We build servo motors, and our machine-tool and robot customers need a flange-mounted brushless AC servo motor for single axes. It has a holding brake and a tachometer, and runs from an analogue drive in a separate cabinet. We expect to make 2,500 a year.

1. Torque: 19.5 N m continuous at standstill, 100 N m peak. No fan or coolant.
2. Speed: 3,000 rpm, both ways, without stops.
3. Drive: 300 V DC bus, 35 A continuous, 173 A peak. It needs three commutation signals, a tachometer giving 3 V at 1,000 rpm, and a winding temperature trip.
4. Brake: holds 14 N m with the power off and opens on 24 V.
5. Machine seat: 140 mm square flange, 110 j6 pilot for a seat 5 mm deep, four 11 mm holes on a 165 mm circle. Those bolts go in from behind with a straight key. Some machines use four M8 threads on a 130 mm circle instead.
6. Shaft end: plain, projecting 50 mm, 24 k6 over at least 38 mm, with an M8 centre hole to DIN 332.
7. Belt pull: 1,200 N at the middle of the shaft end. Bearings last 30,000 h at full speed without regreasing.
8. Rear: customers add an encoder of up to 0.5 kg with a 58 mm synchro flange and 50 mm pilot, coupled to a 10 mm shaft.
9. Cables: the power plug is shell size 28 with four power and four signal poles, and leaves on top toward the flange. The feedback plug is M17, 12 poles.
10. Room: at most 480 mm behind the mounting face and 145 mm above the shaft axis. Sides and underside stay within the flange's square.
11. Mass: at most 28 kg.
12. Protection: IP65 against coolant and dust.
13. Assembly: by hand at benches, with one press and one oven that reaches 200 °C.

## Design

**1. What the axis asks of the motor**

- Continuous power is at most 19.5 N m × 314 rad/s = 6.1 kW at full speed.
- The drive's 35 A fixes the least torque constant: 19.5 / 35 = 0.56 N m/A.
- The belt pulls 25 mm in front of the mounting face. With bearing centres 21.5 and 353 mm behind it, the front bearing carries 1,200 × 378 / 331.5 = 1,368 N and the rear one 168 N.

**2. Getting 19.5 N m out of a 140 mm square**

The flange's square limits the stator to 124 mm outside, so torque has to come from length. I choose a 208 mm stack with a 76 mm bore, 18 slots and six poles. Each phase has three coils of ten turns.

- Gap field: 1.0 T × 3.5 / (3.5 + 1.0) = 0.78 T, from 3.5 mm samarium-cobalt magnets across 1 mm of band and air.
- Constant: 120 conductors × 0.78 T × 0.208 m × 0.0375 m = 0.73 N m/A before leakage. I count on 0.67, so 19.5 N m takes 29.1 A.
- Back voltage: 0.67 × 314 = 210 V, well under the 300 V bus.
- Peak: this sets the length. The magnets alone put 0.78 × 13.3 / 6.4 = 1.6 T in the teeth, so a 180 mm stack would saturate at about 88 N m with 173 A. Two core halves of whole 2 mm sheets make steps of 4 mm: 204 mm would just miss 100 N m, and 208 mm gives 88 × 208 / 180 = 101.7 N m.

A 173 mm stack with twelve turns gives the same constant. The same slots would then hold longer, thinner wire, and copper loss would rise by about 28%. Without a fan, that loses.

Each phase has 790 g of copper at 4.7 mm², which is 18.7 m and 0.069 Ω. Two phases at 29.1 A lose 117 W cold and about 165 W hot. A 140 °C switch in the end winding trips the drive. PET slot liners and wedges would be good for only about 130 °C, so both are aramid paper, which stands more than the wire's 155 °C.

**3. Smooth running and a rotor that stays together**

The core is 104 sheets of 2 mm DC01. The rotor's flux is steady, so thin electrical sheet isn't needed there. Stator sheets are 0.5 mm M400-50A.

The poles sit 5° off the core's tongue and the rear half of the core is turned over. The halves are thus 10° apart, half a slot pitch, and their main cogging cancels.

The 36 magnets are glued on. At 3,000 rpm each pulls outward with 0.031 kg × 314² × 0.035 m = 107 N. A 0.4 mm glass band holds them and leaves 0.6 mm of running clearance.

**4. A body that carries heat and lets a key reach the bolts**

The housing is an aluminium 6063 extrusion, sawn to 325 mm and bored in one setting. Its section of about 4,230 mm² weighs 3.7 kg. The same section in steel weighs 10.8 kg and takes the motor past 28 kg. The extrusion also brings the side grooves, four bolt passages and hollowed corners at no extra machining. The corners leave 13 mm between each mounting bolt's centre and the walls.

The stator is shrunk in 0.2 mm tight. At 180 °C the bore opens by 123.8 × 160 × 23e-6 = 0.46 mm, so the stator drops in against a shoulder. An 80 K rise in service takes back 0.11 mm of the fit.

Four M6 × 340 tie bolts clamp both shields. Short screws would need eight threads in the extrusion.

- 5 N m gives about 4.2 kN, or 207 MPa in each bolt.
- An 80 K rise adds up to 185 MPa in the shank, or 260 MPa in the thinner thread, as aluminium grows more than steel. The sum of 467 MPa stays below the 640 MPa yield of class 8.8.
- Friction at the joint holds 4 × 4.2 kN × 0.15 × 0.065 m = 164 N m, above the peak torque.

**5. Bearings, shaft and brake on one line**

The front bearing is a 6306 and the rear one a 6204, both sealed. With a catalogue rating of about 27 kN, the front one reaches (27 / 1.368)³ × 10⁶ / (60 × 3,000) = 43,000 h. The rear bearing is located; the front one floats against a wave spring, so heat can lengthen the housing.

The shaft is C45. At the 24 mm end, belt pull bends it with 22 MPa and peak torque twists it with 37 MPa. Together they make 68 MPa; tripled for the sharp shoulder, that stays below C45's fatigue limit of about 250 MPa.

The brake is a bought permanent-magnet unit, screwed to the inside of the rear shield. Two shims beside its hub are chosen to set the 0.3 mm gap.

The front bearing is 72 mm across and passes the 76 mm stator bore. The rotor can therefore go in complete, with both bearings and the rear shield on it.

**6. Feedback that can be timed and an encoder that can be added**

A nine-slot tachometer with a six-pole ring sits behind the rear bearing. Three Hall sensors on a ring board give commutation, 120° / 3 pole pairs = 40° apart. Three clamps hold the tachometer stator, so it can be turned to set the timing.

The sensors sit on the board's rear face, as only 1 mm is free between its front and the six-pole commutation ring. That puts them 1 + 1.6 + 0.6 = 3.2 mm from the ring. Its poles are 17.8 mm long, so e^(−π × 3.2 / 17.8) = 57% of its field reaches them. Of about 0.2 T at the ring's face that leaves 0.1 T, and the sensors switch at 0.01 T.

The encoder adapter is a separate piece with a 50 mm pilot recess. A 6 mm hole under its neck lets a key reach the coupling. The hole lies outside the stub's seal, so it opens no way into the motor.

**7. Bringing heavy leads out on top**

The connector box faces its socket toward the flange. Its lid joint slopes at 43°, so the contacts can be reached from above and behind.

The box's corner screws, at ±29 mm, would land in the housing's first groove in front and past its end face behind. A 10 mm base plate takes them, and is itself screwed to the flat centre at ±22.5 mm. The earth lead has its own M5 screw in the housing.

**8. Keeping coolant out**

O-rings seal the four spigots, lip seals both shaft ends, and flat nitrile gaskets the box and sockets. The tie bolts lie outside the O-rings. The feedback cover's screw heads lie outside the adapter's O-ring, so they get bonded washers. Both shaft seals are drawn with their lips inward and must be turned toward the coolant.

**Making**

- Flange shield, rear shield, adapter: gravity die castings in A356, with 1.5 mm of stock on turned faces and 2° of draft on most walls.
- Feedback housing, connector box, lid: pressure die castings in A380, with thin walls and 0.5 mm of stock.
- Box base: milled from 6061 flat bar.
- Shaft: turned, keyways milled, front seal track hardened, seats ground.
- Stator, rotor and tachometer sheets: progressive dies.
- Balance rings, tachometer carrier and hub: turned.
- Gaskets, grommet, wedges: steel-rule dies. Slot liners: aramid paper, cut to size and folded over a former.
- Bought: bearings, brake, magnets, Hall sensors, sockets, seals, circlips, tie bolts, clamps.

**Assembly and service**

1. Stack, line, wind, wedge and varnish the stator; shrink it into the hot housing.
2. Press the core and balance rings on the shaft; glue, band and balance.
3. Fit the brake hub, shims and front bearing. Stand the shaft's drive-end shoulder on an anvil and press the rear shield's bearing on by its inner ring. No pressing force passes through the balls. Check the brake gap while it is open to view.
4. Fit the flange shield, slide the rotor group in from the rear, and tighten the tie bolts crosswise.
5. Fit the tachometer and board, set the timing, then close the feedback housing and adapter.
6. Fit grommet, earth, box, socket and lid.
7. Press the front seal in, then add the label and shaft cap. The seal can be changed later from outside.

**Check against the brief**

- 19.5 N m: the current fits, 29.1 of 35 A. Shedding 165 W without a fan isn't shown; winding temperature to be worked out and tested.
- 100 N m peak: not shown. The estimate, 88 × 208 / 180 = 101.7 N m, has less than 2% of margin, so the torque at 173 A is to be worked out from the saturated field, then tested.
- 3,000 rpm: met, 210 V of 300 V.
- Brake: the unit is rated to hold 14 N m without power and to open on 24 V. Its gap grows by the shaft circlip's 0.1 mm and the rear bearing's play when the shaft is pulled forward against the 140 N spring; the sum is to be held against the unit's greatest gap and tested in both positions.
- Commutation signals: met by estimate, with three Hall sensors 40° apart in a field of 0.1 T; their switching through the board is to be tested.
- Temperature trip: met, with the 140 °C switch.
- Tachometer voltage: to be tested.
- Bearings: fatigue life met, 43,000 h under the belt pull; grease life to be worked out at their running temperature.
- Machine seat and shaft end: sizes met, with a 3.5 mm pilot for the 5 mm seat, 11 mm holes on 165 mm, M8 on 130 mm, and 43 mm at 24 k6 less a small chamfer. The pilot's j6 is at the limit of turning, so every one is gauged.
- Encoder and plugs: met, with a 50 mm recess, three M3 clamp threads for the 0.5 kg, a 10 mm stub, 4 + 4 poles in size 28 and 12 in M17.
- Room: met without the added encoder, 461.5 mm behind the face, 129 mm above the axis, sides inside 140 mm.
- Mass: about 27.5 kg estimated, which leaves only 0.5 kg below the limit; to be weighed.
- IP65: open until the shaft seals are turned, then to be tested.
- Benches, press and oven: the oven is met, with 180 of 200 °C needed. Balancing takes a further machine, which the buyer must be asked for, and step 4 a guide against the magnets' pull, still to be designed.
- 2,500 a year: not shown; press and oven times are to be worked out for about ten motors a day.

design.py (build123d, millimetres) builds the pieces and their assembly, and ends with product, the parts list, where each made piece names the folder of its shop programs. Part 1 of 3:

FILE: design.py
"""Brushless AC servo motor with holding brake and tachometer: 140 mm flange, 19.5 N m, 3000 rpm.

Round pieces are drawn about their own z, with y up. A station is a distance behind the mounting face.
"""
from functools import cache
from math import cos, hypot, radians, sin, sqrt, tan

from build123d import *


CUT, COMMON = Mode.SUBTRACT, Mode.INTERSECT
BOTTOM = (Align.CENTER, Align.CENTER, Align.MIN)
PITCH = {2.5: 0.45, 3: 0.5, 4: 0.7, 5: 0.8, 6: 1, 8: 1.25}
TAP_DRILL = {2.5: 2.05, 3: 2.5, 4: 3.3, 5: 4.2, 6: 5, 8: 6.8}
CLEARANCE = {2.5: 2.9, 3: 3.4, 4: 4.5, 5: 5.5, 6: 6.6}
CAST_DRAFT, CAST_STOCK = 2, 1.5  # gravity die castings
DIE_DRAFT, DIE_STOCK = 1.5, 0.5  # pressure die castings
GASKET_T, GASKET_GAP = 0.5, 0.4  # flat gaskets, free and squeezed
PLAY, SMALL_PLAY = 0.1, 0.06  # of a spigot in its bore, over and under 100 mm
SHIELD_PLAY = 0.01  # the two shields centre the rotor, so their spigots are H7/js6

# Flange shield: IEC 60072 pilot 110 j6, four holes 11 on PCD 165
FLANGE_W, FLANGE_T, FLANGE_CORNER_D, FLANGE_CORNER_R, FLANGE_PARTING = 140, 15, 186, 6, 6
PILOT_D, PILOT_H, PILOT_RECESS_D = 110, 3.5, 100
MOUNT_PCD, MOUNT_D, MOUNT_SPOT_D, MOUNT_SPOT_DEPTH = 165, 11, 18, 1
FACE_PCD, FACE_THREAD = 130, (8, 11)  # four M8 for face mounting, as (size, depth)
FLANGE_BOSS_D = 149
FLANGE_WEB, FLANGE_HUB_D, FLANGE_HUB_END, FLANGE_RIBS, RIB_T, RIB_TOP = 8, 84, 32, 8, 5, 20
SPIGOT_L, SPIGOT_BORE = 7, 112  # both shields
FRONT_SEAL, FRONT_SEAL_AT = (30, 42, 7), 0.5  # DIN 3760, as (bore, outside, width)
FRONT_BEARING, FRONT_BEARING_AT = (30, 72, 19), 12  # 6306, floating
WAVE_SPRING, WAVE_T, WAVES = (61, 71, 2.5), 0.6, 4  # fitted height

# Housing: one extruded section
HOUSING_AT, HOUSING_L, HOUSING_W = 17, 325, 137
HOLLOW_AT, HOLLOW_R = 45, 12  # the corners are hollowed for the mounting bolts
GROOVE_FIRST, GROOVE_PITCH, GROOVE_W, GROOVE_DEPTH, GROOVES = 29.5, 5.6, 3.4, 3.2, 3
TIE_X, TIE_Y = 59.5, 36
TIE_L, TIE_THREAD_L, TIE_THREAD, TIE_PASSAGE = 340, 24, (6, 11.5), 7  # the extruded passages are ISO 273 coarse
EXTRUDED_BORE, FRONT_BORE, REAR_BORE = 120, 122.4, 124.4
SHRINK_BORE = 123.8  # the stator is shrunk in, with the housing at 180 C
WINDOW_AT, WINDOW_L, WINDOW_W, WINDOW_R = 311, 24, 34, 5  # for the leads
GROMMET_W, GROMMET_T = 40, 3
EARTH_AT, EARTH_SCREW = (14.5, 3), 5  # from the middle of the box

# Stator: 18 slots, three phases of three coils, ten turns of 6 x 1.0 wire each
STACK_AT, STACK_L, SHEET_T = 57, 208, 0.5  # each half of the rotor's core takes whole sheets
SHEETS = round(STACK_L / SHEET_T)
STATOR_D, AIR_BORE, SLOTS, FIRST_SLOT, TOOTH_W = 124, 76, 18, 65, 6.4
SLOT_MOUTH, SLOT_SHOULDER, SLOT_CENTRE = 2.5, 39.4, 48.5
NOTCHES, NOTCH_D = 6, 3  # for the stacking pins
LINER_T = 0.5
LINER_CUFF, WEDGE_T, WEDGE_W = 2.5, 0.5, 7.2
TIER_FIRST, TIER_H, TIER_PITCH = 3, 8, 9  # the end turns lie in three tiers
END_TURN_IN, END_TURN_BACK, END_TURN_OUT = 40.2, 53.6, 59.2
END_TURN_FLARE = FLANGE_HUB_D / 2 + 3  # the foremost tier is pressed outward, round the bearing's hub
PHASE_SLOTS = (0, 2, -2)  # where the first coil of each phase begins
THERMAL_D, THERMAL_H, THERMAL_ANGLE = 9, 4, 125

# Rotor: six poles, each of six magnets under a glass band
POLES, MAGNETS_IN_ROW, MAGNET_T, MAGNET_ARC, BAND_T = 6, 6, 3.5, 53, 0.4
SKEW = 90 / SLOTS  # of the poles from the tongue; the rear half of the core is turned over, so the halves cancel each other's cogging
CORE_SHEET_T = 2
CORE_SHEETS = round(STACK_L / CORE_SHEET_T)
CORE_D, CORE_BORE, CORE_HOLE_D, CORE_HOLE_PCD, CORE_RIB_W, CORE_RIB_H = 67, 38, 7, 52, 3.4, 1
TONGUE_W, CORE_KEYWAY_W, CORE_KEYWAY_FLOOR = 7.8, 8, 17.1  # drives the core, and clocks the poles to the tachometer's key
BALANCE_BORE, BALANCE_D, BALANCE_T = 37.96, 72, 8

# Holding brake: permanent magnet, 14 N m, opens on 24 V
BRAKE_D, BRAKE_L, BRAKE_BORE, BRAKE_FLANGE_D, BRAKE_FLANGE_T, BRAKE_THREAD = 90, 24, 44, 110, 4, (5, 10)
BRAKE_HUB_AT, BRAKE_HUB_L, BRAKE_HUB_D, BRAKE_SEAT_D, BRAKE_DISC_T = 300, 24, 42, 28, 5
ARMATURE_T, BRAKE_GAP, BRAKE_SPRING_T, BRAKE_RIVET_PCD, BRAKE_RIVET_D = 5, 0.3, 0.5, 68, 6
BRAKE_COIL, BRAKE_LEADS, BRAKE_LEADS_AT = (56, 74, 14), (11, 6.5), 2.5
SHIM = (28, 35, 0.5)  # DIN 988, one each side of the hub: they are chosen to set the gap

# Rear shield, from the housing's end
SHIELD_AT = HOUSING_AT + HOUSING_L
SHIELD_W, SHIELD_T, NECK_D, NECK_L = 136, 5, 123, 48
PAD_ANGLE, PAD_AT, PAD_W, PAD_R = 22.5, 26.5, 28, 62.2  # a socket pad each side of the top
NECK_BORE, NECK_SPIGOT_D, NECK_SPIGOT_L, NECK_FLOOR = 104, 111.5, 6, 6
BOSS_PCD, BOSS_D, COVER_THREAD = 100, 10, (4, 10)
REAR_BEARING, REAR_BEARING_AT = (20, 47, 14), 346  # 6204, located
HUB_D, HUB_L, TACHO_PILOT_D, TACHO_PILOT_L = 62, 25, 54, 2.5
CLAMP_PCD, CLAMP_D, CLAMP_H, CLAMP_GRIP, CLAMP_THREAD = 81, 14, 4, 0.15, (4, 7.2)

# Circlips, as (seat, groove, thickness, back)
BRAKE_CLIP, SHAFT_CLIP, BORE_CLIP = (28, 26.6, 1.5, 3.2), (20, 19, 1.2, 2.6), (47, 49.5, 1.75, 4.4)
CORE_CLIP = (38, 36, 1.75, 4.2)
CLIP_PLAY = 0.1  # a groove is so much wider than its ring; the two rings that set the brake's gap lie on their grooves' rear flanks

# Tachometer: nine slots, six poles, 3 V at 1000 rpm
TACHO_AT = SHIELD_AT + HUB_L
CARRIER_D, CARRIER_L, CARRIER_RIM, CARRIER_WAIST_D, CARRIER_BORE = 70, 27, 2, 64, 50
TACHO_STACK_AT, TACHO_STACK_L, TACHO_SHEET_T, TACHO_D, TACHO_BORE = 7, 10, 0.5, 56, 33
TACHO_SHEETS = round(TACHO_STACK_L / TACHO_SHEET_T)
TACHO_SLOTS, TACHO_TOOTH_W, TACHO_TIP, TACHO_YOKE, TACHO_MOUTH = 9, 4, 17.8, 24.5, 2
TACHO_COIL_IN, TACHO_COIL_OUT, TACHO_COIL_T = 18.4, 23.4, 3
TACHO_HUB_D, TACHO_HUB_L, TACHO_SEAT_D = 26, 26, 15
TACHO_RING, SCREEN_D, SCREEN_T, HALL_RING = (26, 32, 8), 41, 1.5, (28, 40, 3)
SCREEN_BORE = 23
BOARD_D, BOARD_BORE, BOARD_T, BOARD_PCD, BOARD_THREAD = 70, 27, 1.6, 62.5, (3, 6)
BOARD_ANGLES, LEAD_HOLE_AT, LEAD_HOLE_D = (30, 150, 270), (-20, -13), 6
HALL_SENSOR, HALL_PCD, HALL_ANGLES = (2.9, 1.3, 1), 34, (230, 270, 310)  # on the board's rear face, a third of a pole pair apart
HEADER_PITCH, OUT_HEADER_AT, TACHO_HEADER_AT = 2, (0, 24), (-24, 0)  # JST PH

# Feedback housing and encoder adapter
COVER_AT, COVER_D, COVER_L = SHIELD_AT + NECK_L, 118, 31
COVER_WALL, COVER_BORE, COVER_SINK, ADAPTER_THREAD = 3.5, 63.5, 9, (4, 9)
SCREW_SEAL = (4.1, 7, 1)  # the cover's screws lie outside the adapter's O-ring
ADAPTER_AT, ADAPTER_D, ADAPTER_T, ADAPTER_L = COVER_AT + COVER_L, 116, 6, 40.5
ADAPTER_NECK_D, ADAPTER_BLEND, END_D, END_T = 45, 5, 78, 5.5
ENCODER_PCD, ENCODER_THREAD, ENCODER_PIN_D, ENCODER_PIN_ANGLE = 69, 3, 2.5, 37
ADAPTER_SPIGOT_L, ADAPTER_BORE, ENCODER_PILOT_D, ENCODER_PILOT_L = 5, 35, 50, 4.2  # 58 mm synchro flange, pilot 50 x 4 in 50 H7
KEY_HOLE_D, KEY_HOLE_AT, KEY_HOLE_DEPTH = 6, 16, 9  # under the neck, for the key that tightens the encoder's coupling
REAR_SEAL = (10, 22, 7)

# Shaft: the end is 24 k6 x 50, with a centre hole DIN 332 M8
SHAFT_D, SHAFT_L, TIP_D, TIP_L, CENTRE_THREAD = 24, 50, 14, 7, (8, 19)
CENTRE_MOUTH_D, CENTRE_ANGLE, CENTRE_BORE, CENTRE_BORE_L = 12.2, 60, 8.4, 6
COLLAR_D, CORE_SEAT_D, SEAT_FIT = 44, 38.04, 0.01  # bearing seats are k5
NUT_D, NUT_PITCH, STUB_D, STUB_END, STUB_FLAT_L, STUB_FLAT = 12, 1, 10, 446, 12, 0.5
BRAKE_KEY, TACHO_KEY = (8, 7, 20, 4), (5, 5, 16, 3)  # DIN 6885 A, as (width, height, length, depth in the shaft)
CAP_D, CAP_L = 26.4, 51

# Connector box, about the middle of its foot
BOX_AT, BASE_W, BASE_T, BASE_R, BOX_SCREW = 315, 67, 10, 3, 29
BASE_SCREW_X, BASE_SCREW_Y, BASE_SINK_D, BASE_SINK, BASE_THREAD = 19, 22.5, 8, 4.6, (4, 7.3)
BASE_WINDOW_END = 21  # leaves the earth screw free
FOOT_T, BOX_W, BOX_H, BOX_FRONT, BOX_FACE_T, BOX_WAIST = 4.2, 49, 49.5, -34, 4.5, 2
SLANT_X, SLANT_Z, SLANT, SLANT_L = -22.5, 48, 43, 63
ROOM_FRONT, ROOM_BACK, POCKET_FRONT, BOX_WALL = -19, 19, -27.5, 3.5
LID_T, HUMP_W, HUMP_TOP_END, HUMP_BACK, HUMP_BEVEL, HUMP_R = 10, 35, 12, 19, 6.5, 1.5
LID_SCREW_AT, LID_SCREW_Y, LID_SINK_D, LID_SEAT, LID_THREAD = 29, 19.7, 6, 6.5, (3, 7)
LID_WALL = 3

# Sockets
POWER_Z, POWER_D, POWER_L, POWER_FLANGE_T, POWER_SCREW, POWER_THREAD = 25, 44, 23, 3.6, 19.5, (3, 7)
POWER_BORE, POWER_TAIL = 38, 13
POWER_PINS = {"U": (0, 10), "V": (10, -2), "W": (-10, -2), "PE": (0, -10)}
SIGNAL_PINS = [(-11.5, 7), (-6.5, 12.5), (6.5, 12.5), (11.5, 7)]  # brake and thermal switch
FEEDBACK_D, FEEDBACK_H, FEEDBACK_W, FEEDBACK_FLANGE_T, FEEDBACK_SCREW, FEEDBACK_THREAD = 17.5, 22, 23, 3, 8.5, (2.5, 5.5)
FEEDBACK_COLLAR = 6
FEEDBACK_BORE, FEEDBACK_TAIL = 14, 7

LABEL_AT, LABEL_L, LABEL_W, LABEL_RISE, LABEL_T = 67, 76, 39, 4.5, 0.2


# ---------------------------------------------------------------- sketches and features

def polar(radius, angle):
    return radius * cos(radians(angle)), radius * sin(radians(angle))


def circle_of(pcd, count, start=0):
    return [polar(pcd / 2, start + 360 * k / count) for k in range(count)]


def corners(x, y):
    return [(x, y), (-x, y), (-x, -y), (x, -y)]


def lean(height, angle=CAST_DRAFT):
    return height * tan(radians(angle))


def corner_arc(before, corner, after):
    """Start, middle and end of the radius at a corner (u, v, radius)."""
    p = Vector(*corner[:2])
    a, b = (Vector(*before[:2]) - p).normalized(), (Vector(*after[:2]) - p).normalized()
    angle, radius = radians(a.get_angle(b)) / 2, corner[2]
    return p + a * radius / tan(angle), p + (a + b).normalized() * radius * (1 / sin(angle) - 1), p + b * radius / tan(angle)


def outline(points, plane=Plane.XY):
    """A face through (u, v) or (u, v, corner radius)."""
    turns = [corner_arc(points[k - 1], p, points[(k + 1) % len(points)]) if len(p) == 3 else (Vector(*p),) for k, p in enumerate(points)]
    edges = []
    for turn, following in zip(turns, turns[1:] + turns[:1]):
        if len(turn) == 3:
            edges.append(Edge.make_three_point_arc(*turn))
        if (turn[-1] - following[0]).length > 1e-6:
            edges.append(Edge.make_line(turn[-1], following[0]))
    face = Face(Wire(edges))
    return plane * (face if face.normal_at().Z > 0 else -face)


def span(start, end, width, radius):
    """A rounded rectangle from x = start to x = end."""
    return [(start, -width / 2, radius), (end, -width / 2, radius), (end, width / 2, radius), (start, width / 2, radius)]


def half(points):
    """The half section of a round piece, from (radius, z) points."""
    return outline(points, Plane.XZ)


def ring(bore, outside, width, z=0, edge=0):
    """The half section of a plain ring with chamfered edges."""
    a, b, top = bore / 2, outside / 2, z + width
    if not edge:
        return half([(a, z), (b, z), (b, top), (a, top)])
    return half([(a, z + edge), (a + edge, z), (b - edge, z), (b, z + edge), (b, top - edge), (b - edge, top), (a + edge, top), (a, top - edge)])


def drilled_depth(size, depth):
    return depth + 2 * PITCH[size]


class TappedHole(BasePartObject):
    """A blind thread at its major diameter, over its tapping hole."""

    def __init__(self, size, depth):
        core, deep = TAP_DRILL[size] / 2, drilled_depth(size, depth)
        section = half([(0, 0), (size / 2, 0), (size / 2, -depth), (core, -depth), (core, -deep), (0, -deep - lean(core, 20))])
        super().__init__(Solid.revolve(section, 360, Axis.Z), mode=CUT)


def drafted(plan, height, plane, angle=CAST_DRAFT):
    """A plan that rises from a plane with draft."""
    return plane * Solid.extrude_taper(plan, (0, 0, height), angle)


def front(z=0):
    """A plane that looks toward the drive end, with x as the piece's."""
    return Plane(origin=(0, 0, z), x_dir=(1, 0, 0), z_dir=(0, 0, -1))


def oring_groove(diameter, middle, cord):
    """The groove in a spigot, as (bottom radius, from, to): the cord is squeezed by a fifth."""
    return diameter / 2 - 0.8 * cord, middle - 0.7 * cord, middle + 0.7 * cord


def groove(bottom, start, end, mouth):
    return half([(bottom, start), (mouth, start), (mouth, end), (bottom, end)])


# ---------------------------------------------------------------- housing and shields

TIE_HOLES = corners(TIE_X, TIE_Y)
BOSS_HOLES = circle_of(BOSS_PCD, 4, 45)
CLAMP_HOLES = circle_of(CLAMP_PCD, 3, 90)
BASE_HOLES = corners(BASE_SCREW_X, BASE_SCREW_Y)
BOX_HOLES = corners(BOX_SCREW, BOX_SCREW)


def hollowed_square(width, hollow, grooves=0):
    """The body's outline, as (x, y, corner radius) points."""
    side = [(width / 2, -hollow, 0.8)]
    offsets = [GROOVE_FIRST + k * GROOVE_PITCH for k in range(grooves)]
    for y in [-v for v in reversed(offsets)] + offsets:
        floor, a, b = width / 2 - GROOVE_DEPTH, y - GROOVE_W / 2, y + GROOVE_W / 2
        side += [(width / 2, a, 0.6), (floor, a, 1.2), (floor, b, 1.2), (width / 2, b, 0.6)]
    side += [(width / 2, hollow, 0.8), (hollow, hollow, HOLLOW_R)]
    return [(x * c - y * s, x * s + y * c, r) for c, s in ((1, 0), (0, 1), (-1, 0), (0, -1)) for x, y, r in side]


HOUSING_SECTION = hollowed_square(HOUSING_W, HOLLOW_AT, GROOVES)
STATOR_FROM, STATOR_TO = STACK_AT - HOUSING_AT, STACK_AT + STACK_L - HOUSING_AT
HOUSING_BORE = [(REAR_BORE / 2 + 0.5, HOUSING_L), (REAR_BORE / 2, HOUSING_L - 1.2), (REAR_BORE / 2, STATOR_TO + 2), (SHRINK_BORE / 2, STATOR_TO + 1),
                (SHRINK_BORE / 2, STATOR_FROM), (FRONT_BORE / 2, STATOR_FROM), (FRONT_BORE / 2, 1.2), (FRONT_BORE / 2 + 0.5, 0)]
HOUSING_TOP = Plane(origin=(0, HOUSING_W / 2, BOX_AT - HOUSING_AT), x_dir=(0, 0, 1), z_dir=(0, 1, 0))


def make_housing():
    with BuildPart() as housing:
        extrude(outline(HOUSING_SECTION), HOUSING_L)
        with Locations(*TIE_HOLES):
            Hole(TIE_PASSAGE / 2)
        revolve(half([(0, HOUSING_L), *HOUSING_BORE, (0, 0)]), Axis.Z, mode=CUT)
        for width, depth in ((WINDOW_W, 12), (GROMMET_W, GROMMET_T)):
            with BuildSketch(HOUSING_TOP), Locations((WINDOW_AT - BOX_AT, 0)):
                RectangleRounded(WINDOW_L, width, WINDOW_R)
            extrude(amount=-depth, mode=CUT)
        with Locations(HOUSING_TOP):
            with Locations(*BASE_HOLES):
                TappedHole(*BASE_THREAD)
            with Locations(EARTH_AT):
                Hole(EARTH_SCREW / 2, 12)
    return housing.part


# Where the leads pass the grommet, from the window's middle
PHASE_WAYS = {"U": (-2, -2.5), "V": (-2, -12), "W": (-2, 10)}
BRAKE_WAYS, THERMAL_WAYS = [(6, y) for y in BRAKE_LEADS], [(6, -y) for y in reversed(BRAKE_LEADS)]


def make_lead_grommet():
    """Keeps the leads off the window's edges and clear of the brake's hub."""
    with BuildPart() as grommet:
        with BuildSketch():
            RectangleRounded(WINDOW_L + 0.4, GROMMET_W + 0.4, WINDOW_R + 0.2)
            with Locations(*PHASE_WAYS.values()):
                Circle(2.2, mode=CUT)
            with Locations(*BRAKE_WAYS, *THERMAL_WAYS):
                Circle(1, mode=CUT)
        extrude(amount=GROMMET_T)
    return grommet.part


FRONT_SPIGOT_R, FRONT_SPIGOT_END = (FRONT_BORE - SHIELD_PLAY) / 2, HOUSING_AT + SPIGOT_L
FRONT_GROOVE = oring_groove(FRONT_BORE, HOUSING_AT + 3.4, 2)
SPRING_AT, SEAL_FLOOR = FRONT_BEARING_AT - WAVE_SPRING[2], FRONT_SEAL_AT + FRONT_SEAL[2]
FRONT_SEAT_R, FLANGE_THROAT_R = FRONT_BEARING[1] / 2 + SEAT_FIT, 18  # H7
FLANGE_CORE_R, FLANGE_CORE_WAIST = FLANGE_THROAT_R - CAST_STOCK, SEAL_FLOOR + 1
FLANGE_SPIGOT = [(FRONT_SPIGOT_R - 0.6, FRONT_SPIGOT_END), (FRONT_SPIGOT_R, FRONT_SPIGOT_END - 0.6), (FRONT_SPIGOT_R, HOUSING_AT)]
FLANGE_SEAT = [(FRONT_SEAT_R + 0.8, FLANGE_HUB_END), (FRONT_SEAT_R, FLANGE_HUB_END - 0.8), (FRONT_SEAT_R, SPRING_AT), (FLANGE_THROAT_R, SPRING_AT)]
FLANGE_SEAL_SEAT = [(FRONT_SEAL[1] / 2 + 0.4, 0), (FRONT_SEAL[1] / 2, 1), (FRONT_SEAL[1] / 2, SEAL_FLOOR), (FLANGE_THROAT_R, SEAL_FLOOR)]
FLANGE_PILOT = [(PILOT_D / 2 - 0.6, -PILOT_H), (PILOT_D / 2, 0.6 - PILOT_H), (PILOT_D / 2, 0)]


@cache
def cast_flange_shield():
    """The casting, with stock on the faces that are turned."""
    s, hub, rim = CAST_STOCK, FLANGE_HUB_D / 2, SPIGOT_BORE / 2
    with BuildPart() as casting:
        with BuildSketch(mode=Mode.PRIVATE) as plate:
            Rectangle(FLANGE_W, FLANGE_W)
            Circle(FLANGE_CORNER_D / 2, mode=COMMON)
            fillet(plate.vertices(), FLANGE_CORNER_R)
        add(drafted(plate.face(), FLANGE_T - FLANGE_PARTING, Plane.XY.offset(FLANGE_PARTING)))
        add(drafted(plate.face(), FLANGE_PARTING + s, front(FLANGE_PARTING)))
        with BuildSketch(Plane.XY.offset(FLANGE_T)):
            Rectangle(HOUSING_W, HOUSING_W)
            Circle(FLANGE_BOSS_D / 2, mode=COMMON)
        extrude(amount=HOUSING_AT + s - FLANGE_T, taper=CAST_DRAFT)
        # pilot, spigot and bearing hub
        pilot, spigot = PILOT_D / 2 + s, FRONT_SPIGOT_R + s
        revolve(half([(0, -PILOT_H - s), (pilot, -PILOT_H - s), (pilot + 0.2, -s, 1.5), (pilot + 3, -s), (spigot + 3, HOUSING_AT + s), (spigot + 0.3, HOUSING_AT + s, 1.5),
                      (spigot, FRONT_SPIGOT_END + s), (hub + 2, FRONT_SPIGOT_END + s), (hub + 2, FLANGE_HUB_END + s), (0, FLANGE_HUB_END + s)]), Axis.Z)
        revolve(half([(hub - 0.1, FLANGE_HUB_END + 3), (hub + 0.8, FLANGE_WEB, 3), (rim - 0.9, FLANGE_WEB, 3), (rim, FLANGE_HUB_END + 3)]), Axis.Z, mode=CUT)
        with BuildSketch(Plane.XY.offset(FLANGE_WEB - 1)), PolarLocations((hub + rim) / 2, FLANGE_RIBS):
            Rectangle(rim - hub + 3, RIB_T)
        extrude(amount=RIB_TOP - FLANGE_WEB + 1, taper=CAST_DRAFT)
        # cored recess and bore
        revolve(half([(0, -6), (PILOT_RECESS_D / 2 + 0.5, -6), (PILOT_RECESS_D / 2 - 0.5, 0, 1.5), (FRONT_SEAL[1] / 2 - s, 0), (FRONT_SEAL[1] / 2 - s - 0.3, SEAL_FLOOR - s, 1.5),
                      (FLANGE_CORE_R + 0.2, SEAL_FLOOR - s), (FLANGE_CORE_R, FLANGE_CORE_WAIST), (FLANGE_CORE_R + 0.2, SPRING_AT + s), (FRONT_SEAT_R - s - 0.8, SPRING_AT + s, 1.5),
                      (FRONT_SEAT_R - s, FLANGE_HUB_END + 3), (0, FLANGE_HUB_END + 3)]), Axis.Z, mode=CUT)
    return casting.part


def make_flange_shield():
    with BuildPart() as shield:
        add(cast_flange_shield())
        revolve(half([(0, -9), (0, -PILOT_H), *FLANGE_PILOT, (99, 0), (99, -9)]), Axis.Z, mode=CUT)
        revolve(half([(0, 40), (0, FLANGE_HUB_END), (45, FLANGE_HUB_END), (45, FRONT_SPIGOT_END), *FLANGE_SPIGOT, (99, HOUSING_AT), (99, 40)]), Axis.Z, mode=CUT)
        revolve(half([(0, FLANGE_HUB_END), *FLANGE_SEAT, *reversed(FLANGE_SEAL_SEAT), (0, 0)]), Axis.Z, mode=CUT)
        revolve(groove(*FRONT_GROOVE, 65), Axis.Z, mode=CUT)
        with Locations((0, 0, HOUSING_AT)):
            with Locations(*circle_of(MOUNT_PCD, 4, 45)):
                CounterBoreHole(MOUNT_D / 2, MOUNT_SPOT_D / 2, HOUSING_AT - FLANGE_T + MOUNT_SPOT_DEPTH)
            with Locations(*TIE_HOLES):
                TappedHole(*TIE_THREAD)
        with Locations(front()), Locations(*circle_of(FACE_PCD, 4, 45)):
            TappedHole(*FACE_THREAD)
    return shield.part


REAR_SPIGOT_R, NECK_SPIGOT_R, NECK_END = (REAR_BORE - SHIELD_PLAY) / 2, (NECK_SPIGOT_D - PLAY) / 2, NECK_L + NECK_SPIGOT_L
REAR_GROOVE, NECK_GROOVE = oring_groove(REAR_BORE, -3.4, 2), oring_groove(NECK_SPIGOT_D, NECK_L + 3, 1.5)
REAR_SEAT_R, REAR_SEAT_FROM, SHIELD_THROAT_R = REAR_BEARING[1] / 2 + SEAT_FIT / 2, REAR_BEARING_AT - SHIELD_AT, 20.5  # H7
BORE_CLIP_AT = REAR_SEAT_FROM + REAR_BEARING[2]
BORE_GROOVE = (BORE_CLIP[1] / 2, BORE_CLIP_AT - CLIP_PLAY, BORE_CLIP_AT + BORE_CLIP[2])
SHIELD_PARTING, NECK_TAPER, NECK_BEVEL, PAD_FACE = 1, 1, 3.5, 16
SHIELD_SPIGOT = [(REAR_SPIGOT_R - 0.6, -SPIGOT_L), (REAR_SPIGOT_R, 0.6 - SPIGOT_L), (REAR_SPIGOT_R, 0)]
SHIELD_RECESS = [(SPIGOT_BORE / 2 + 0.5, -SPIGOT_L), (SPIGOT_BORE / 2, 0.5 - SPIGOT_L), (SPIGOT_BORE / 2, 0)]
SHIELD_NECK = [(NECK_SPIGOT_R - 0.5, NECK_END), (NECK_SPIGOT_R, NECK_END - 0.5), (NECK_SPIGOT_R, NECK_L), (COVER_D / 2, NECK_L), (NECK_D / 2, NECK_L - NECK_BEVEL - 1)]
SHIELD_SEAT = [(TACHO_PILOT_D / 2 + 0.4, HUB_L), (TACHO_PILOT_D / 2, HUB_L - 0.4), (TACHO_PILOT_D / 2, HUB_L - TACHO_PILOT_L - 0.5), (REAR_SEAT_R + 0.5, HUB_L - TACHO_PILOT_L - 0.5),
               (REAR_SEAT_R, HUB_L - TACHO_PILOT_L - 1), (REAR_SEAT_R, REAR_SEAT_FROM), (SHIELD_THROAT_R, REAR_SEAT_FROM), (SHIELD_THROAT_R, 0)]


def pad_plane(side):
    """The face of a socket pad on the neck: x along the motor, z outward. The socket is on side +1."""
    out = Vector(*polar(1, 90 - side * PAD_ANGLE))
    return Plane(origin=out * PAD_R + Vector(0, 0, PAD_AT), x_dir=(0, 0, 1), z_dir=out)


@cache
def cast_rear_shield():
    """The casting, with stock on the faces that are turned."""
    s, top = CAST_STOCK, NECK_END + CAST_STOCK
    with BuildPart() as casting:
        plate = outline(hollowed_square(SHIELD_W, HOLLOW_AT - 0.3))
        add(drafted(plate, SHIELD_T - SHIELD_PARTING, Plane.XY.offset(SHIELD_PARTING)))
        add(drafted(plate, SHIELD_PARTING + s, front(SHIELD_PARTING)))
        # spigot and neck
        revolve(half([(0, -SPIGOT_L - s), (REAR_SPIGOT_R + s, -SPIGOT_L - s), (REAR_SPIGOT_R + s + 0.3, 0), (REAR_SPIGOT_R + s + 0.3, SHIELD_T), (NECK_D / 2, SHIELD_T, 1.5),
                      (NECK_D / 2 - lean(NECK_L + s - SHIELD_T, NECK_TAPER), NECK_L + s), (NECK_SPIGOT_R + s + 0.3, NECK_L + s), (NECK_SPIGOT_R + s, top), (0, top)]), Axis.Z)
        for side, stock in ((1, 1.1), (-1, 0.4)):
            pad = pad_plane(side)
            root, end = SHIELD_T - 1 - PAD_AT, PAD_W / 2
            loft([outline([(-w, -5), (w, -5), (w, rise, 1), (-w, rise, 1)], Plane(pad.from_local_coords((x, 0, 0)), pad.y_dir, pad.x_dir))
                  for x, w, rise in ((root, PAD_W / 2 + 0.6, stock + 0.7), (end, PAD_W / 2, stock))])
        # the tachometer's room, round the bearing hub
        revolve(half([(HUB_D / 2 - 1, top), (HUB_D / 2 + 0.7, NECK_FLOOR, 3), (NECK_BORE / 2 - 1.5, NECK_FLOOR, 3), (NECK_BORE / 2, top)]), Axis.Z, mode=CUT)
        with BuildSketch(Plane.XY.offset(NECK_FLOOR - 1)), PolarLocations(BOSS_PCD / 2 + 1, 4, 45):
            SlotOverall(BOSS_D + 5, BOSS_D + 3)
        extrude(amount=top - NECK_FLOOR + 1, taper=DIE_DRAFT)
        with BuildSketch(Plane.XY.offset(NECK_FLOOR - 1)), PolarLocations(CLAMP_PCD / 2 - 5, 3, 90):
            SlotOverall(20, 10)
        extrude(amount=HUB_L + s - NECK_FLOOR + 1, taper=CAST_DRAFT)
        revolve(half([(0, -10), (SPIGOT_BORE / 2 - s + 0.1, -10), (SPIGOT_BORE / 2 - s - 0.3, -s, 1), (SHIELD_THROAT_R - s, -s), (SHIELD_THROAT_R - s - 0.2, SHIELD_PARTING),
                      (SHIELD_THROAT_R - s, REAR_SEAT_FROM + s), (REAR_SEAT_R - s - 0.6, REAR_SEAT_FROM + s, 1), (REAR_SEAT_R - s + 0.2, HUB_L + s), (HUB_D / 2 + 1, HUB_L + s),
                      (HUB_D / 2 + 1, top), (0, top)]), Axis.Z, mode=CUT)
    return casting.part


def make_rear_shield():
    with BuildPart() as shield:
        add(cast_rear_shield())
        revolve(half([(0, -12), (0, 0), *reversed(SHIELD_RECESS), *SHIELD_SPIGOT, (99, 0), (99, -12)]), Axis.Z, mode=CUT)
        revolve(half([(0, 60), (0, NECK_END), *SHIELD_NECK, (70, SHIELD_NECK[-1][1]), (70, 60)]), Axis.Z, mode=CUT)
        revolve(half([(0, HUB_L), *SHIELD_SEAT, (0, 0)]), Axis.Z, mode=CUT)
        for bottom, start, end in (REAR_GROOVE, NECK_GROOVE):
            revolve(groove(bottom, start, end, bottom + 2.5), Axis.Z, mode=CUT)
        revolve(groove(*BORE_GROOVE, 0), Axis.Z, mode=CUT)
        with Locations((0, 0, HUB_L)):
            Cylinder(HUB_D / 2 + 2, 5, align=BOTTOM, mode=CUT)
            with PolarLocations(CLAMP_PCD / 2 - 5, 3, 90):
                Box(22, 12, 5, align=BOTTOM, mode=CUT)
            with Locations(*CLAMP_HOLES):
                TappedHole(*CLAMP_THREAD)
        with Locations(*TIE_HOLES):
            Hole(CLEARANCE[6] / 2)
        with Locations(front()), Locations(*BOSS_HOLES):
            TappedHole(*BRAKE_THREAD)
        with Locations((0, 0, NECK_END)), Locations(*BOSS_HOLES):
            TappedHole(*COVER_THREAD)
        with Locations(pad_plane(1)):
            Box(2 * PAD_FACE, PAD_W + 4, 3, align=BOTTOM, mode=CUT)
            Hole(FEEDBACK_BORE / 2, 14)
            with Locations(*corners(FEEDBACK_SCREW, FEEDBACK_SCREW)):
                TappedHole(*FEEDBACK_THREAD)
    return shield.part


COVER_SEAT = [(NECK_SPIGOT_D / 2 + 0.4, 0), (NECK_SPIGOT_D / 2, 1), (NECK_SPIGOT_D / 2, NECK_SPIGOT_L + 0.3)]
COVER_MOUTH = [(COVER_BORE / 2 + 0.4, COVER_L), (COVER_BORE / 2, COVER_L - 1), (COVER_BORE / 2, COVER_L - ADAPTER_SPIGOT_L - 1)]
ADAPTER_HOLES = circle_of(BOSS_PCD, 4)
COVER_TAPER, COVER_SINK_D, COVER_PIN_L = 1, 7.5, 11


@cache
def cast_feedback_housing():
    """The casting: a cup with a collar in its floor and eight bosses."""
    s, top, floor = DIE_STOCK, COVER_L + DIE_STOCK, COVER_L - COVER_WALL
    inner, collar, collar_end = NECK_SPIGOT_D / 2 - s, COVER_BORE / 2, COVER_MOUTH[-1][1]
    with BuildPart() as casting:
        revolve(half([(inner, -s), (COVER_D / 2, -s), (COVER_D / 2 - lean(COVER_L, COVER_TAPER), top), (collar - s + 0.1, top), (collar - s - 0.2, collar_end),
                      (collar + 3, collar_end), (collar + 3.3, floor, 1), (inner - lean(floor, DIE_DRAFT), floor, 1.5)]), Axis.Z)
        for start, end, width in ((45, COVER_SEAT[-1][1] - s, BOSS_D), (0, COVER_L - 14, BOSS_D - 2)):
            w, into_wall = width / 2, inner + 1.5 - BOSS_PCD / 2
            boss = outline([(-w, -w, w), (into_wall, -w), (into_wall, w), (-w, w, w)])
            with PolarLocations(BOSS_PCD / 2, 4, start):
                add(drafted(boss, floor + 1 - end, front(floor + 1), DIE_DRAFT))
        with Locations(*[(x, y, COVER_L - COVER_SINK + s) for x, y in BOSS_HOLES]):
            Cone(COVER_SINK_D / 2 - 0.8, COVER_SINK_D / 2 - 0.4, COVER_SINK, align=BOTTOM, mode=CUT)
            Cone(1.4, 1.9, COVER_PIN_L, align=(Align.CENTER, Align.CENTER, Align.MAX), mode=CUT)
    return casting.part


def make_feedback_housing():
    with BuildPart() as cover:
        add(cast_feedback_housing())
        revolve(half([(0, -2), (65, -2), (65, 0), *COVER_SEAT, (0, COVER_SEAT[-1][1])]), Axis.Z, mode=CUT)
        revolve(half([(0, 40), (65, 40), (65, COVER_L), *COVER_MOUTH, (0, COVER_MOUTH[-1][1])]), Axis.Z, mode=CUT)
        with Locations((0, 0, COVER_L)):
            with Locations(*BOSS_HOLES):
                CounterBoreHole(CLEARANCE[4] / 2, COVER_SINK_D / 2, COVER_SINK)
            with Locations(*ADAPTER_HOLES):
                TappedHole(*ADAPTER_THREAD)
    return cover.part


ADAPTER_SPIGOT_R, END_FROM = (COVER_BORE - SMALL_PLAY) / 2, ADAPTER_L - END_T
ADAPTER_GROOVE = oring_groove(COVER_BORE, -2.4, 1.5)
REAR_SEAL_FLOOR, ADAPTER_THROAT_R = REAR_SEAL[2] + 0.5 - ADAPTER_SPIGOT_L, 8
ADAPTER_FRONT = [(ADAPTER_SPIGOT_R - 0.5, -ADAPTER_SPIGOT_L), (ADAPTER_SPIGOT_R, 0.5 - ADAPTER_SPIGOT_L), (ADAPTER_SPIGOT_R, 0), (ADAPTER_D / 2 - 0.4, 0), (ADAPTER_D / 2, 0.4), (ADAPTER_D / 2, ADAPTER_T)]
ADAPTER_SEAL_SEAT = [(REAR_SEAL[1] / 2 + 0.4, -ADAPTER_SPIGOT_L), (REAR_SEAL[1] / 2, 1 - ADAPTER_SPIGOT_L), (REAR_SEAL[1] / 2, REAR_SEAL_FLOOR), (ADAPTER_THROAT_R, REAR_SEAL_FLOOR)]
ADAPTER_END = [(END_D / 2 - 0.5, ADAPTER_L), (END_D / 2, ADAPTER_L - 0.5), (END_D / 2, END_FROM)]
ENCODER_SEAT = [(ENCODER_PILOT_D / 2 + 0.4, ADAPTER_L), (ENCODER_PILOT_D / 2, ADAPTER_L - 0.4), (ENCODER_PILOT_D / 2, ADAPTER_L - ENCODER_PILOT_L)]
ADAPTER_NECK = [(END_D / 2, END_FROM), (ADAPTER_NECK_D / 2, END_FROM, ADAPTER_BLEND), (ADAPTER_NECK_D / 2, ADAPTER_T, ADAPTER_BLEND), (ADAPTER_D / 2, ADAPTER_T)]
ADAPTER_FLOOR = ADAPTER_T + 1
KEY_HOLE_PLANE = Plane(origin=(0, -ADAPTER_NECK_D / 2, KEY_HOLE_AT), z_dir=(0, -1, 0))


@cache
def cast_encoder_adapter():
    """The casting: a hat, cored from the encoder's end. The neck is turned out of it."""
    s, spigot, disc, end = CAST_STOCK, ADAPTER_SPIGOT_R + CAST_STOCK, ADAPTER_D / 2 + CAST_STOCK, END_D / 2 + CAST_STOCK
    with BuildPart() as casting:
        revolve(half([(0, -ADAPTER_SPIGOT_L - s), (spigot, -ADAPTER_SPIGOT_L - s), (spigot + 0.2, -s, 1.5), (disc, -s), (disc - 0.3, ADAPTER_T + s), (end + 0.8, ADAPTER_T + s, 2),
                      (end - 0.4, ADAPTER_L + s), (ADAPTER_BORE / 2, ADAPTER_L + s), (ADAPTER_BORE / 2 - 1.3, ADAPTER_FLOOR, 3), (0, ADAPTER_FLOOR)]), Axis.Z)
    return casting.part


def make_encoder_adapter():
    with BuildPart() as adapter:
        add(cast_encoder_adapter())
        revolve(half([(ADAPTER_THROAT_R, ADAPTER_L), *reversed(ADAPTER_SEAL_SEAT), *ADAPTER_FRONT[:-1], *reversed(ADAPTER_NECK), *ADAPTER_END[1::-1]]), Axis.Z, mode=COMMON)
        revolve(half([(0, ADAPTER_L), *ENCODER_SEAT, (0, ENCODER_SEAT[-1][1])]), Axis.Z, mode=CUT)
        revolve(groove(*ADAPTER_GROOVE, 35), Axis.Z, mode=CUT)
        with Locations(*ADAPTER_HOLES):
            Hole(CLEARANCE[4] / 2)
        with Locations((0, 0, ADAPTER_L)):
            with Locations(*circle_of(ENCODER_PCD, 3, 90)):
                Hole(ENCODER_THREAD / 2, END_T + 2)
            with Locations(polar(ENCODER_PCD / 2, ENCODER_PIN_ANGLE)):
                Hole(ENCODER_PIN_D / 2, END_T + 2)
        with Locations(KEY_HOLE_PLANE):
            Hole(KEY_HOLE_D / 2, KEY_HOLE_DEPTH)
    return adapter.part


def make_rating_label():
    with BuildPart() as label:
        with BuildSketch():
            RectangleRounded(LABEL_L, LABEL_W, 1.5)
        extrude(amount=LABEL_T)
    return label.part


# ---------------------------------------------------------------- stator

HALF_SLOT = 180 / SLOTS
SLOT_R = SLOT_CENTRE * sin(radians(HALF_SLOT)) - TOOTH_W / 2
SLOT_ANGLES = [FIRST_SLOT + 360 * k / SLOTS for k in range(SLOTS)]
LINER_FROM = SLOT_SHOULDER + WEDGE_T


def slot_width(x, inset=0):
    """Half the width of a slot between parallel teeth, at x from the axis."""
    return lean(x, HALF_SLOT) - (TOOTH_W / 2 + inset) / cos(radians(HALF_SLOT))


def slot_room(start, inset=0):
    """The pear-shaped room of a slot that lies along x."""
    dx, y = polar(SLOT_R - inset, 90 + HALF_SLOT)
    x, w = SLOT_CENTRE + dx, slot_width(start, inset)
    with BuildSketch() as room:
        with BuildLine():
            Polyline((x, y), (start, w), (start, -w), (x, -y))
            ThreePointArc((x, -y), (SLOT_CENTRE + SLOT_R - inset, 0), (x, y))
        make_face()
    return room.sketch


def make_stator_sheet():
    with BuildPart() as sheet:
        with BuildSketch():
            Circle(STATOR_D / 2)
            Circle(AIR_BORE / 2, mode=CUT)
            with PolarLocations(0, SLOTS, FIRST_SLOT):
                add(slot_room(SLOT_SHOULDER), mode=CUT)
            with PolarLocations(SLOT_SHOULDER, SLOTS, FIRST_SLOT):
                Rectangle(5, SLOT_MOUTH, mode=CUT)
            with PolarLocations(STATOR_D / 2, NOTCHES, FIRST_SLOT + HALF_SLOT):
                Circle(NOTCH_D / 2, mode=CUT)
        extrude(amount=SHEET_T)
    return sheet.part


def make_slot_liner():
    with BuildPart() as liner:
        with BuildSketch():
            add(slot_room(LINER_FROM + 0.1))
            add(slot_room(LINER_FROM - 1, LINER_T), mode=CUT)
        extrude(amount=STACK_L + 2 * LINER_CUFF)
    return liner.part


def make_slot_wedge():
    with BuildPart() as wedge:
        with BuildSketch():
            RectangleRounded(STACK_L + 2 * LINER_CUFF, WEDGE_W, 1)
        extrude(amount=WEDGE_T)
    return wedge.part


def sector(inner, outer, start, end):
    with BuildSketch() as sketch:
        with BuildLine():
            a = CenterArc((0, 0), inner, start, end - start)
            b = CenterArc((0, 0), outer, start, end - start)
            Line(a @ 0, b @ 0)
            Line(a @ 1, b @ 1)
        make_face()
    return sketch.sketch


def tier_top(phase):
    """How far a phase's end turns stand from the stack."""
    return TIER_FIRST + phase * TIER_PITCH + TIER_H


def coil_end(inner, outer, bowed):
    """The end turns of one coil; bowed ones pass behind the legs of the next phases."""
    pitch = 360 / POLES
    with BuildPart() as end_turn:
        with BuildSketch() as plan:
            add(sector(inner, outer, -8, pitch + 8))
            if bowed:
                add(sector(inner - 1, END_TURN_BACK, 8, pitch - 8), mode=CUT)
            fillet(plan.vertices(), 3.5)
        extrude(amount=TIER_H)
        fillet(end_turn.edges().filter_by(Plane.XY), 2.5)
    return end_turn.part


def make_winding(phase):
    """Three coils in series, each over three slots. The first two phases pass behind the legs of the next."""
    pitch, start, top, bowed = 360 / POLES, SLOT_ANGLES[PHASE_SLOTS[phase]], tier_top(phase), phase < 2
    front_in = END_TURN_IN if bowed else END_TURN_FLARE
    front_end, rear_end = coil_end(front_in, END_TURN_OUT, bowed), coil_end(END_TURN_IN, END_TURN_OUT if bowed else END_TURN_BACK, bowed)
    with BuildPart() as winding:
        with BuildSketch(Plane.XY.offset(3 - top)), PolarLocations(0, POLES, start):
            add(slot_room(END_TURN_IN + 0.2, LINER_T))
        extrude(amount=STACK_L + 2 * top - 6)
        if not bowed:
            revolve(half([(0, -top), (front_in + 1, -top), (front_in + 1, TIER_H - top - 2), (END_TURN_IN, TIER_H - top + 2), (0, TIER_H - top + 2)]), Axis.Z, mode=CUT)
        for z, end in ((-top, front_end), (STACK_L + top - TIER_H, rear_end)):
            with Locations((0, 0, z)), PolarLocations(0, POLES // 2, start):
                add(end)
        with BuildSketch(Plane.XY.offset(STACK_L + top - 5.5)), PolarLocations(0, 2, start, 240):
            link = END_TURN_BACK + 1.5 if bowed else SLOT_CENTRE - 3
            add(sector(link, link + 3, pitch + 4, 2 * pitch - 4))
        extrude(amount=3)
    return winding.part


def make_thermal_switch():
    with BuildPart() as switch:
        Cylinder(THERMAL_D / 2, THERMAL_H, align=BOTTOM)
        fillet(switch.edges().sort_by(Axis.Z)[-1], 1)
    return switch.part


# ---------------------------------------------------------------- rotor

BALANCE_AT = (STACK_AT - BALANCE_T, STACK_AT + STACK_L)
SHIM_AT = (BRAKE_HUB_AT - SHIM[2], BRAKE_HUB_AT + BRAKE_HUB_L)
CORE_CLIP_AT, BRAKE_CLIP_AT, SHAFT_CLIP_AT = BALANCE_AT[1] + BALANCE_T, SHIM_AT[1] + SHIM[2], REAR_BEARING_AT + REAR_BEARING[2]
CORE_SEAT_END = CORE_CLIP_AT + 6
NUT_AT = TACHO_AT + TACHO_HUB_L + 2.5
THREAD_FROM, THREAD_TO = NUT_AT - 1, NUT_AT + 16.5
BRAKE_KEY_AT, TACHO_KEY_AT = BRAKE_HUB_AT + BRAKE_HUB_L / 2, TACHO_AT + TACHO_HUB_L / 2 - 1
# The steps of the shaft, as (diameter, from, to)
SHAFT_STEPS = {
    "tip": (TIP_D, -SHAFT_L, TIP_L - SHAFT_L),
    "end": (SHAFT_D + SEAT_FIT, TIP_L - SHAFT_L, 0),
    "front seat": (FRONT_BEARING[0] + SEAT_FIT, 0, FRONT_BEARING_AT + FRONT_BEARING[2]),
    "front shoulder": (38, FRONT_BEARING_AT + FRONT_BEARING[2], BALANCE_AT[0] - 7),
    "collar": (COLLAR_D, BALANCE_AT[0] - 7, BALANCE_AT[0]),
    "core seat": (CORE_SEAT_D, BALANCE_AT[0], CORE_SEAT_END),
    "brake shoulder": (34, CORE_SEAT_END, SHIM_AT[0]),
    "brake seat": (BRAKE_SEAT_D - 0.03, SHIM_AT[0], BRAKE_CLIP_AT + 5),
    "rear shoulder": (26, BRAKE_CLIP_AT + 5, REAR_BEARING_AT),
    "rear seat": (REAR_BEARING[0] + SEAT_FIT, REAR_BEARING_AT, TACHO_AT),
    "tacho seat": (TACHO_SEAT_D - 0.03, TACHO_AT, THREAD_FROM - 2.5),
    "thread": (NUT_D, THREAD_FROM - 2.5, THREAD_TO),
    "stub": (STUB_D, THREAD_TO, STUB_END),
}
SHAFT_GROOVES = [*[(clip[1] / 2, start, start + clip[2] + CLIP_PLAY) for clip, start in ((CORE_CLIP, CORE_CLIP_AT), (BRAKE_CLIP, BRAKE_CLIP_AT - CLIP_PLAY), (SHAFT_CLIP, SHAFT_CLIP_AT))],
                 (NUT_D / 2 - 0.8, THREAD_FROM - 2.5, THREAD_FROM)]
KEYWAYS = [(BRAKE_KEY, BRAKE_SEAT_D, BRAKE_KEY_AT), (TACHO_KEY, TACHO_SEAT_D, TACHO_KEY_AT)]


def shaft_profile(stock=None, edge=0.6):
    """(radius, z) from the drive end on; each step has a chamfer on the end that parts go on over."""
    points = []
    for name, (d, start, end) in SHAFT_STEPS.items():
        more = (stock or {}).get(name, 0)
        r, small, long = d / 2 + more, d / 2 - edge, edge + more
        points += [(small, start), (r, start + long), (r, end)] if start < BALANCE_AT[0] else [(r, start), (r, end - long), (small, end)]
    return points


def key_plane(key, seat, station):
    """The floor of a keyway on top of the shaft."""
    return Plane(origin=(0, seat / 2 - key[3], station), x_dir=(0, 0, 1), z_dir=(0, 1, 0))


def make_shaft():
    with BuildPart() as shaft:
        revolve(half([(0, -SHAFT_L), *shaft_profile(), (0, STUB_END)]), Axis.Z)
        for bottom, start, end in SHAFT_GROOVES:
            revolve(groove(bottom, start, end, bottom + 1.5), Axis.Z, mode=CUT)
        for key, seat, station in KEYWAYS:
            with BuildSketch(key_plane(key, seat, station)):
                SlotOverall(key[2], key[0])
            extrude(amount=key[1], mode=CUT)
        with BuildSketch(Plane(origin=(0, CORE_KEYWAY_FLOOR, (STACK_AT + CORE_SEAT_END) / 2), x_dir=(0, 0, 1), z_dir=(0, 1, 0))):  # open to the rear
            SlotCenterToCenter(CORE_SEAT_END - STACK_AT, CORE_KEYWAY_W)
        extrude(amount=3, mode=CUT)
        with Locations((0, STUB_D / 2 - STUB_FLAT, STUB_END)):  # for the encoder's coupling
            Box(STUB_D, 2, 2 * STUB_FLAT_L, align=(Align.CENTER, Align.MIN, Align.CENTER), mode=CUT)
        with Locations(front(-SHAFT_L)):
            TappedHole(*CENTRE_THREAD)
            CounterSinkHole(CENTRE_BORE / 2, CENTRE_MOUTH_D / 2, CENTRE_BORE_L, CENTRE_ANGLE)
    return shaft.part


def make_rotor_sheet():
    with BuildPart() as sheet:
        with BuildSketch():
            Circle(CORE_D / 2)
            with PolarLocations(CORE_D / 2, POLES, SKEW):  # these ribs set the magnet rows
                RectangleRounded(2 * CORE_RIB_H, CORE_RIB_W, 0.4)
            Circle(CORE_BORE / 2, mode=CUT)
            with Locations((0, CORE_KEYWAY_FLOOR + 0.2)):
                RectangleRounded(TONGUE_W, 3, 0.4, align=(Align.CENTER, Align.MIN))
            with Locations(*circle_of(CORE_HOLE_PCD, POLES, 90 + SKEW)):
                Circle(CORE_HOLE_D / 2, mode=CUT)
        extrude(amount=CORE_SHEET_T)
    return sheet.part


MAGNET_L, ROTOR_D = STACK_L / MAGNETS_IN_ROW, CORE_D + 2 * MAGNET_T


def make_magnet():
    with BuildPart() as magnet:
        extrude(sector(CORE_D / 2 + 0.03, ROTOR_D / 2, -MAGNET_ARC / 2, MAGNET_ARC / 2), MAGNET_L - 0.2, dir=(0, 0, 1))
    return magnet.part


def make_ring(bore, outside, width, edge=0):
    with BuildPart() as piece:
        revolve(ring(bore, outside, width, edge=edge), Axis.Z)
    return piece.part


BALANCE_RING = (BALANCE_BORE, BALANCE_D, BALANCE_T, 0.5)


def make_balance_ring():
    return make_ring(*BALANCE_RING)


def make_key(width, height, length, _):
    with BuildPart() as key:
        with BuildSketch():
            SlotOverall(length, width)
        extrude(amount=height)
    return key.part


def keyway_top(key, seat):
    return seat / 2 + key[1] - key[3] + 0.3

def make_shaft_cap():
    """Dip-moulded, with the drip at its tip."""
    inner, outer = SHAFT_D / 2 - 0.1, CAP_D / 2
    with BuildPart() as cap:
        revolve(half([(0, 0), (inner, 0, 2), (inner, CAP_L - 2), (outer, CAP_L - 2), (outer, -1.6, 3.5), (3, -2.6, 3), (1.2, -4.2, 1), (0, -4.2)]), Axis.Z)
    return cap.part


# ---------------------------------------------------------------- bearings, seals and clips

def ball_track(bore, outside):
    """Pitch radius and ball radius of a deep-groove bearing."""
    return (bore + outside) / 4, 0.145 * (outside - bore)


def make_inner_ring(bore, outside, width):
    pitch, ball = ball_track(bore, outside)
    with BuildPart() as piece:
        revolve(ring(bore, bore + 0.32 * (outside - bore), width, edge=0.5), Axis.Z)
        with Locations((0, 0, width / 2)):
            Torus(pitch, ball + 0.02, mode=CUT)
    return piece.part


def make_outer_ring(bore, outside, width):
    """With its row of balls, drawn as one track, and its two seals."""
    (pitch, ball), a, b, c = ball_track(bore, outside), (bore + 0.33 * (outside - bore)) / 2, (bore + 0.7 * (outside - bore)) / 2, outside / 2
    with BuildPart() as piece:
        revolve(ring(2 * b, 2 * c, width, edge=0.5), Axis.Z)
        for z in (0.6, width - 1.6):
            revolve(ring(2 * a, 2 * b + 1, 1, z), Axis.Z)
        with Locations((0, 0, width / 2)):
            Torus(pitch, ball)
    return piece.part


def make_lip_seal(bore, outside, width):
    """Its back lies on z = 0."""
    a, b = bore / 2, outside / 2
    with BuildPart() as seal:
        revolve(half([(a + 0.6, 0), (b, 0), (b, width - 0.6), (b - 0.4, width), (b - 1.6, width), (b - 1.6, 1.5), (a + 2, 1.5), (a + 1.6, 3.5), (a + 2.4, 4.5),
                      (a + 2.2, 6), (a + 0.8, 6), (a - 0.2, 5), (a + 0.6, 3)]), Axis.Z)
    return seal.part


def make_oring(bore, cord):
    with BuildPart() as oring:
        Torus((bore + cord) / 2, cord / 2)
    return oring.part


def make_circlip(seat, bottom, thickness, back):
    way = 1 if bottom < seat else -1
    with BuildPart() as clip:
        with BuildSketch():
            with Locations((0, -way * back / 5)):
                free = Circle(bottom / 2 + way * 0.8 * back, mode=Mode.PRIVATE)
            held = Circle(bottom / 2, mode=Mode.PRIVATE)
            add(free if way > 0 else held)
            add(held if way > 0 else free, mode=CUT)
            lugs = [polar(bottom / 2 + way * 2.3, 90 + side * 420 / bottom) for side in (1, -1)]
            with Locations(*lugs):
                Circle(2.2)
                Circle(1, mode=CUT)
            add(sector(5, 40, 90 - 200 / bottom, 90 + 200 / bottom), mode=CUT)
        extrude(amount=thickness)
    return clip.part


def make_wave_spring():
    """Free, it is 4 mm high; it presses with 140 N."""
    bore, outside, height = WAVE_SPRING
    rise, steps = (height - WAVE_T) / 2, 8
    with BuildPart() as wave:
        loft([Rot(0, 0, 360 / WAVES * k / steps) * ring(bore, outside, WAVE_T, rise - (rise + 0.1) * cos(radians(360 * k / steps))) for k in range(steps + 1)])
    with BuildPart() as spring:
        with PolarLocations(0, WAVES):
            add(wave.part)
    return spring.part


def make_cap_screw(size, length):
    """ISO 4762."""
    head, key = {2.5: (4.5, 2), 3: (5.5, 2.5), 4: (7, 3), 5: (8.5, 4), 6: (10, 5)}[size]
    r, edge = size / 2, size / 10
    with BuildPart() as screw:
        revolve(half([(0, -length), (r - edge, -length), (r, edge - length), (r, 0), (head / 2, 0), (head / 2, size - edge), (head / 2 - edge, size), (0, size)]), Axis.Z)
        with BuildSketch(Plane.XY.offset(size)):
            RegularPolygon(key / 2, 6, major_radius=False)
        extrude(amount=-0.55 * size, mode=CUT)
    return screw.part


def make_nut():
    """A self-locking nut of regular height, M12 x 1, with its nylon insert."""
    with BuildPart() as nut:
        with BuildSketch():
            RegularPolygon(9, 6, major_radius=False)
        extrude(amount=14.4)
        revolve(half([(NUT_D / 2, 0), (9, 0), (10.5, 1.2), (10.5, 9.6), (9, 10.8), (8.45, 10.8), (7.2, 14.4), (NUT_D / 2, 14.4)]), Axis.Z, mode=COMMON)
    return nut.part


# ---------------------------------------------------------------- brake

BRAKE_AT = SHIELD_AT - BRAKE_L
ARMATURE_AT = BRAKE_AT - ARMATURE_T
BRAKE_SPRING_AT = ARMATURE_AT - BRAKE_GAP - BRAKE_SPRING_T
BRAKE_RIVETS = circle_of(BRAKE_RIVET_PCD, 3, 90)


def make_brake_body():
    """Inner and outer pole, with the magnet between them."""
    with BuildPart() as body:
        revolve(ring(BRAKE_BORE, BRAKE_D, BRAKE_L), Axis.Z)
        revolve(ring(BRAKE_BORE, BRAKE_FLANGE_D, BRAKE_FLANGE_T, BRAKE_L - BRAKE_FLANGE_T), Axis.Z)
        revolve(ring(BRAKE_COIL[0], BRAKE_COIL[1], BRAKE_COIL[2] + 1), Axis.Z, mode=CUT)
        with Locations(*BOSS_HOLES):
            Hole(CLEARANCE[5] / 2)
        with Locations(*[Plane((x, BRAKE_D / 2, BRAKE_LEADS_AT), z_dir=(0, 1, 0)) for x in BRAKE_LEADS]):
            Hole(1, 12)
    return body.part


def make_brake_hub():
    with BuildPart() as hub:
        revolve(ring(BRAKE_SEAT_D, BRAKE_HUB_D, BRAKE_HUB_L, edge=0.5), Axis.Z)
        revolve(ring(BRAKE_HUB_D - 2, BRAKE_D - 6, BRAKE_DISC_T, BRAKE_SPRING_AT - BRAKE_DISC_T - BRAKE_HUB_AT), Axis.Z)
        Box(BRAKE_KEY[0], keyway_top(BRAKE_KEY, BRAKE_SEAT_D), BRAKE_HUB_L, align=(Align.CENTER, Align.MIN, Align.MIN), mode=CUT)
        with Locations(*BRAKE_RIVETS):
            Hole(BRAKE_RIVET_D / 2 + 0.05)
    return hub.part


def make_brake_spring():
    with BuildPart() as spring:
        revolve(ring(BRAKE_RIVET_PCD - 14, BRAKE_RIVET_PCD + 14, BRAKE_SPRING_T), Axis.Z)
        with Locations(*BRAKE_RIVETS):
            Hole(BRAKE_RIVET_D / 2 + 0.05)
    return spring.part


def make_brake_armature():
    with BuildPart() as armature:
        revolve(ring(BRAKE_HUB_D + 0.1, BRAKE_D, ARMATURE_T), Axis.Z)
        with Locations(*BRAKE_RIVETS):
            Cylinder(BRAKE_RIVET_D / 2, 4, align=(Align.CENTER, Align.CENTER, Align.MAX))
    return armature.part


# ---------------------------------------------------------------- tachometer

CARRIER_PILOT_R = (TACHO_PILOT_D - SMALL_PLAY) / 2
CARRIER_WAIST = (CARRIER_WAIST_D / 2, CARRIER_RIM, CARRIER_RIM + 4)  # the clamps reach into it
CARRIER_OUTSIDE = [(CARRIER_D / 2 - 0.4, CARRIER_L), (CARRIER_D / 2, CARRIER_L - 0.4), (CARRIER_D / 2, 0), (CARRIER_PILOT_R, 0), (CARRIER_PILOT_R, 0.4 - TACHO_PILOT_L), (CARRIER_PILOT_R - 0.4, -TACHO_PILOT_L)]
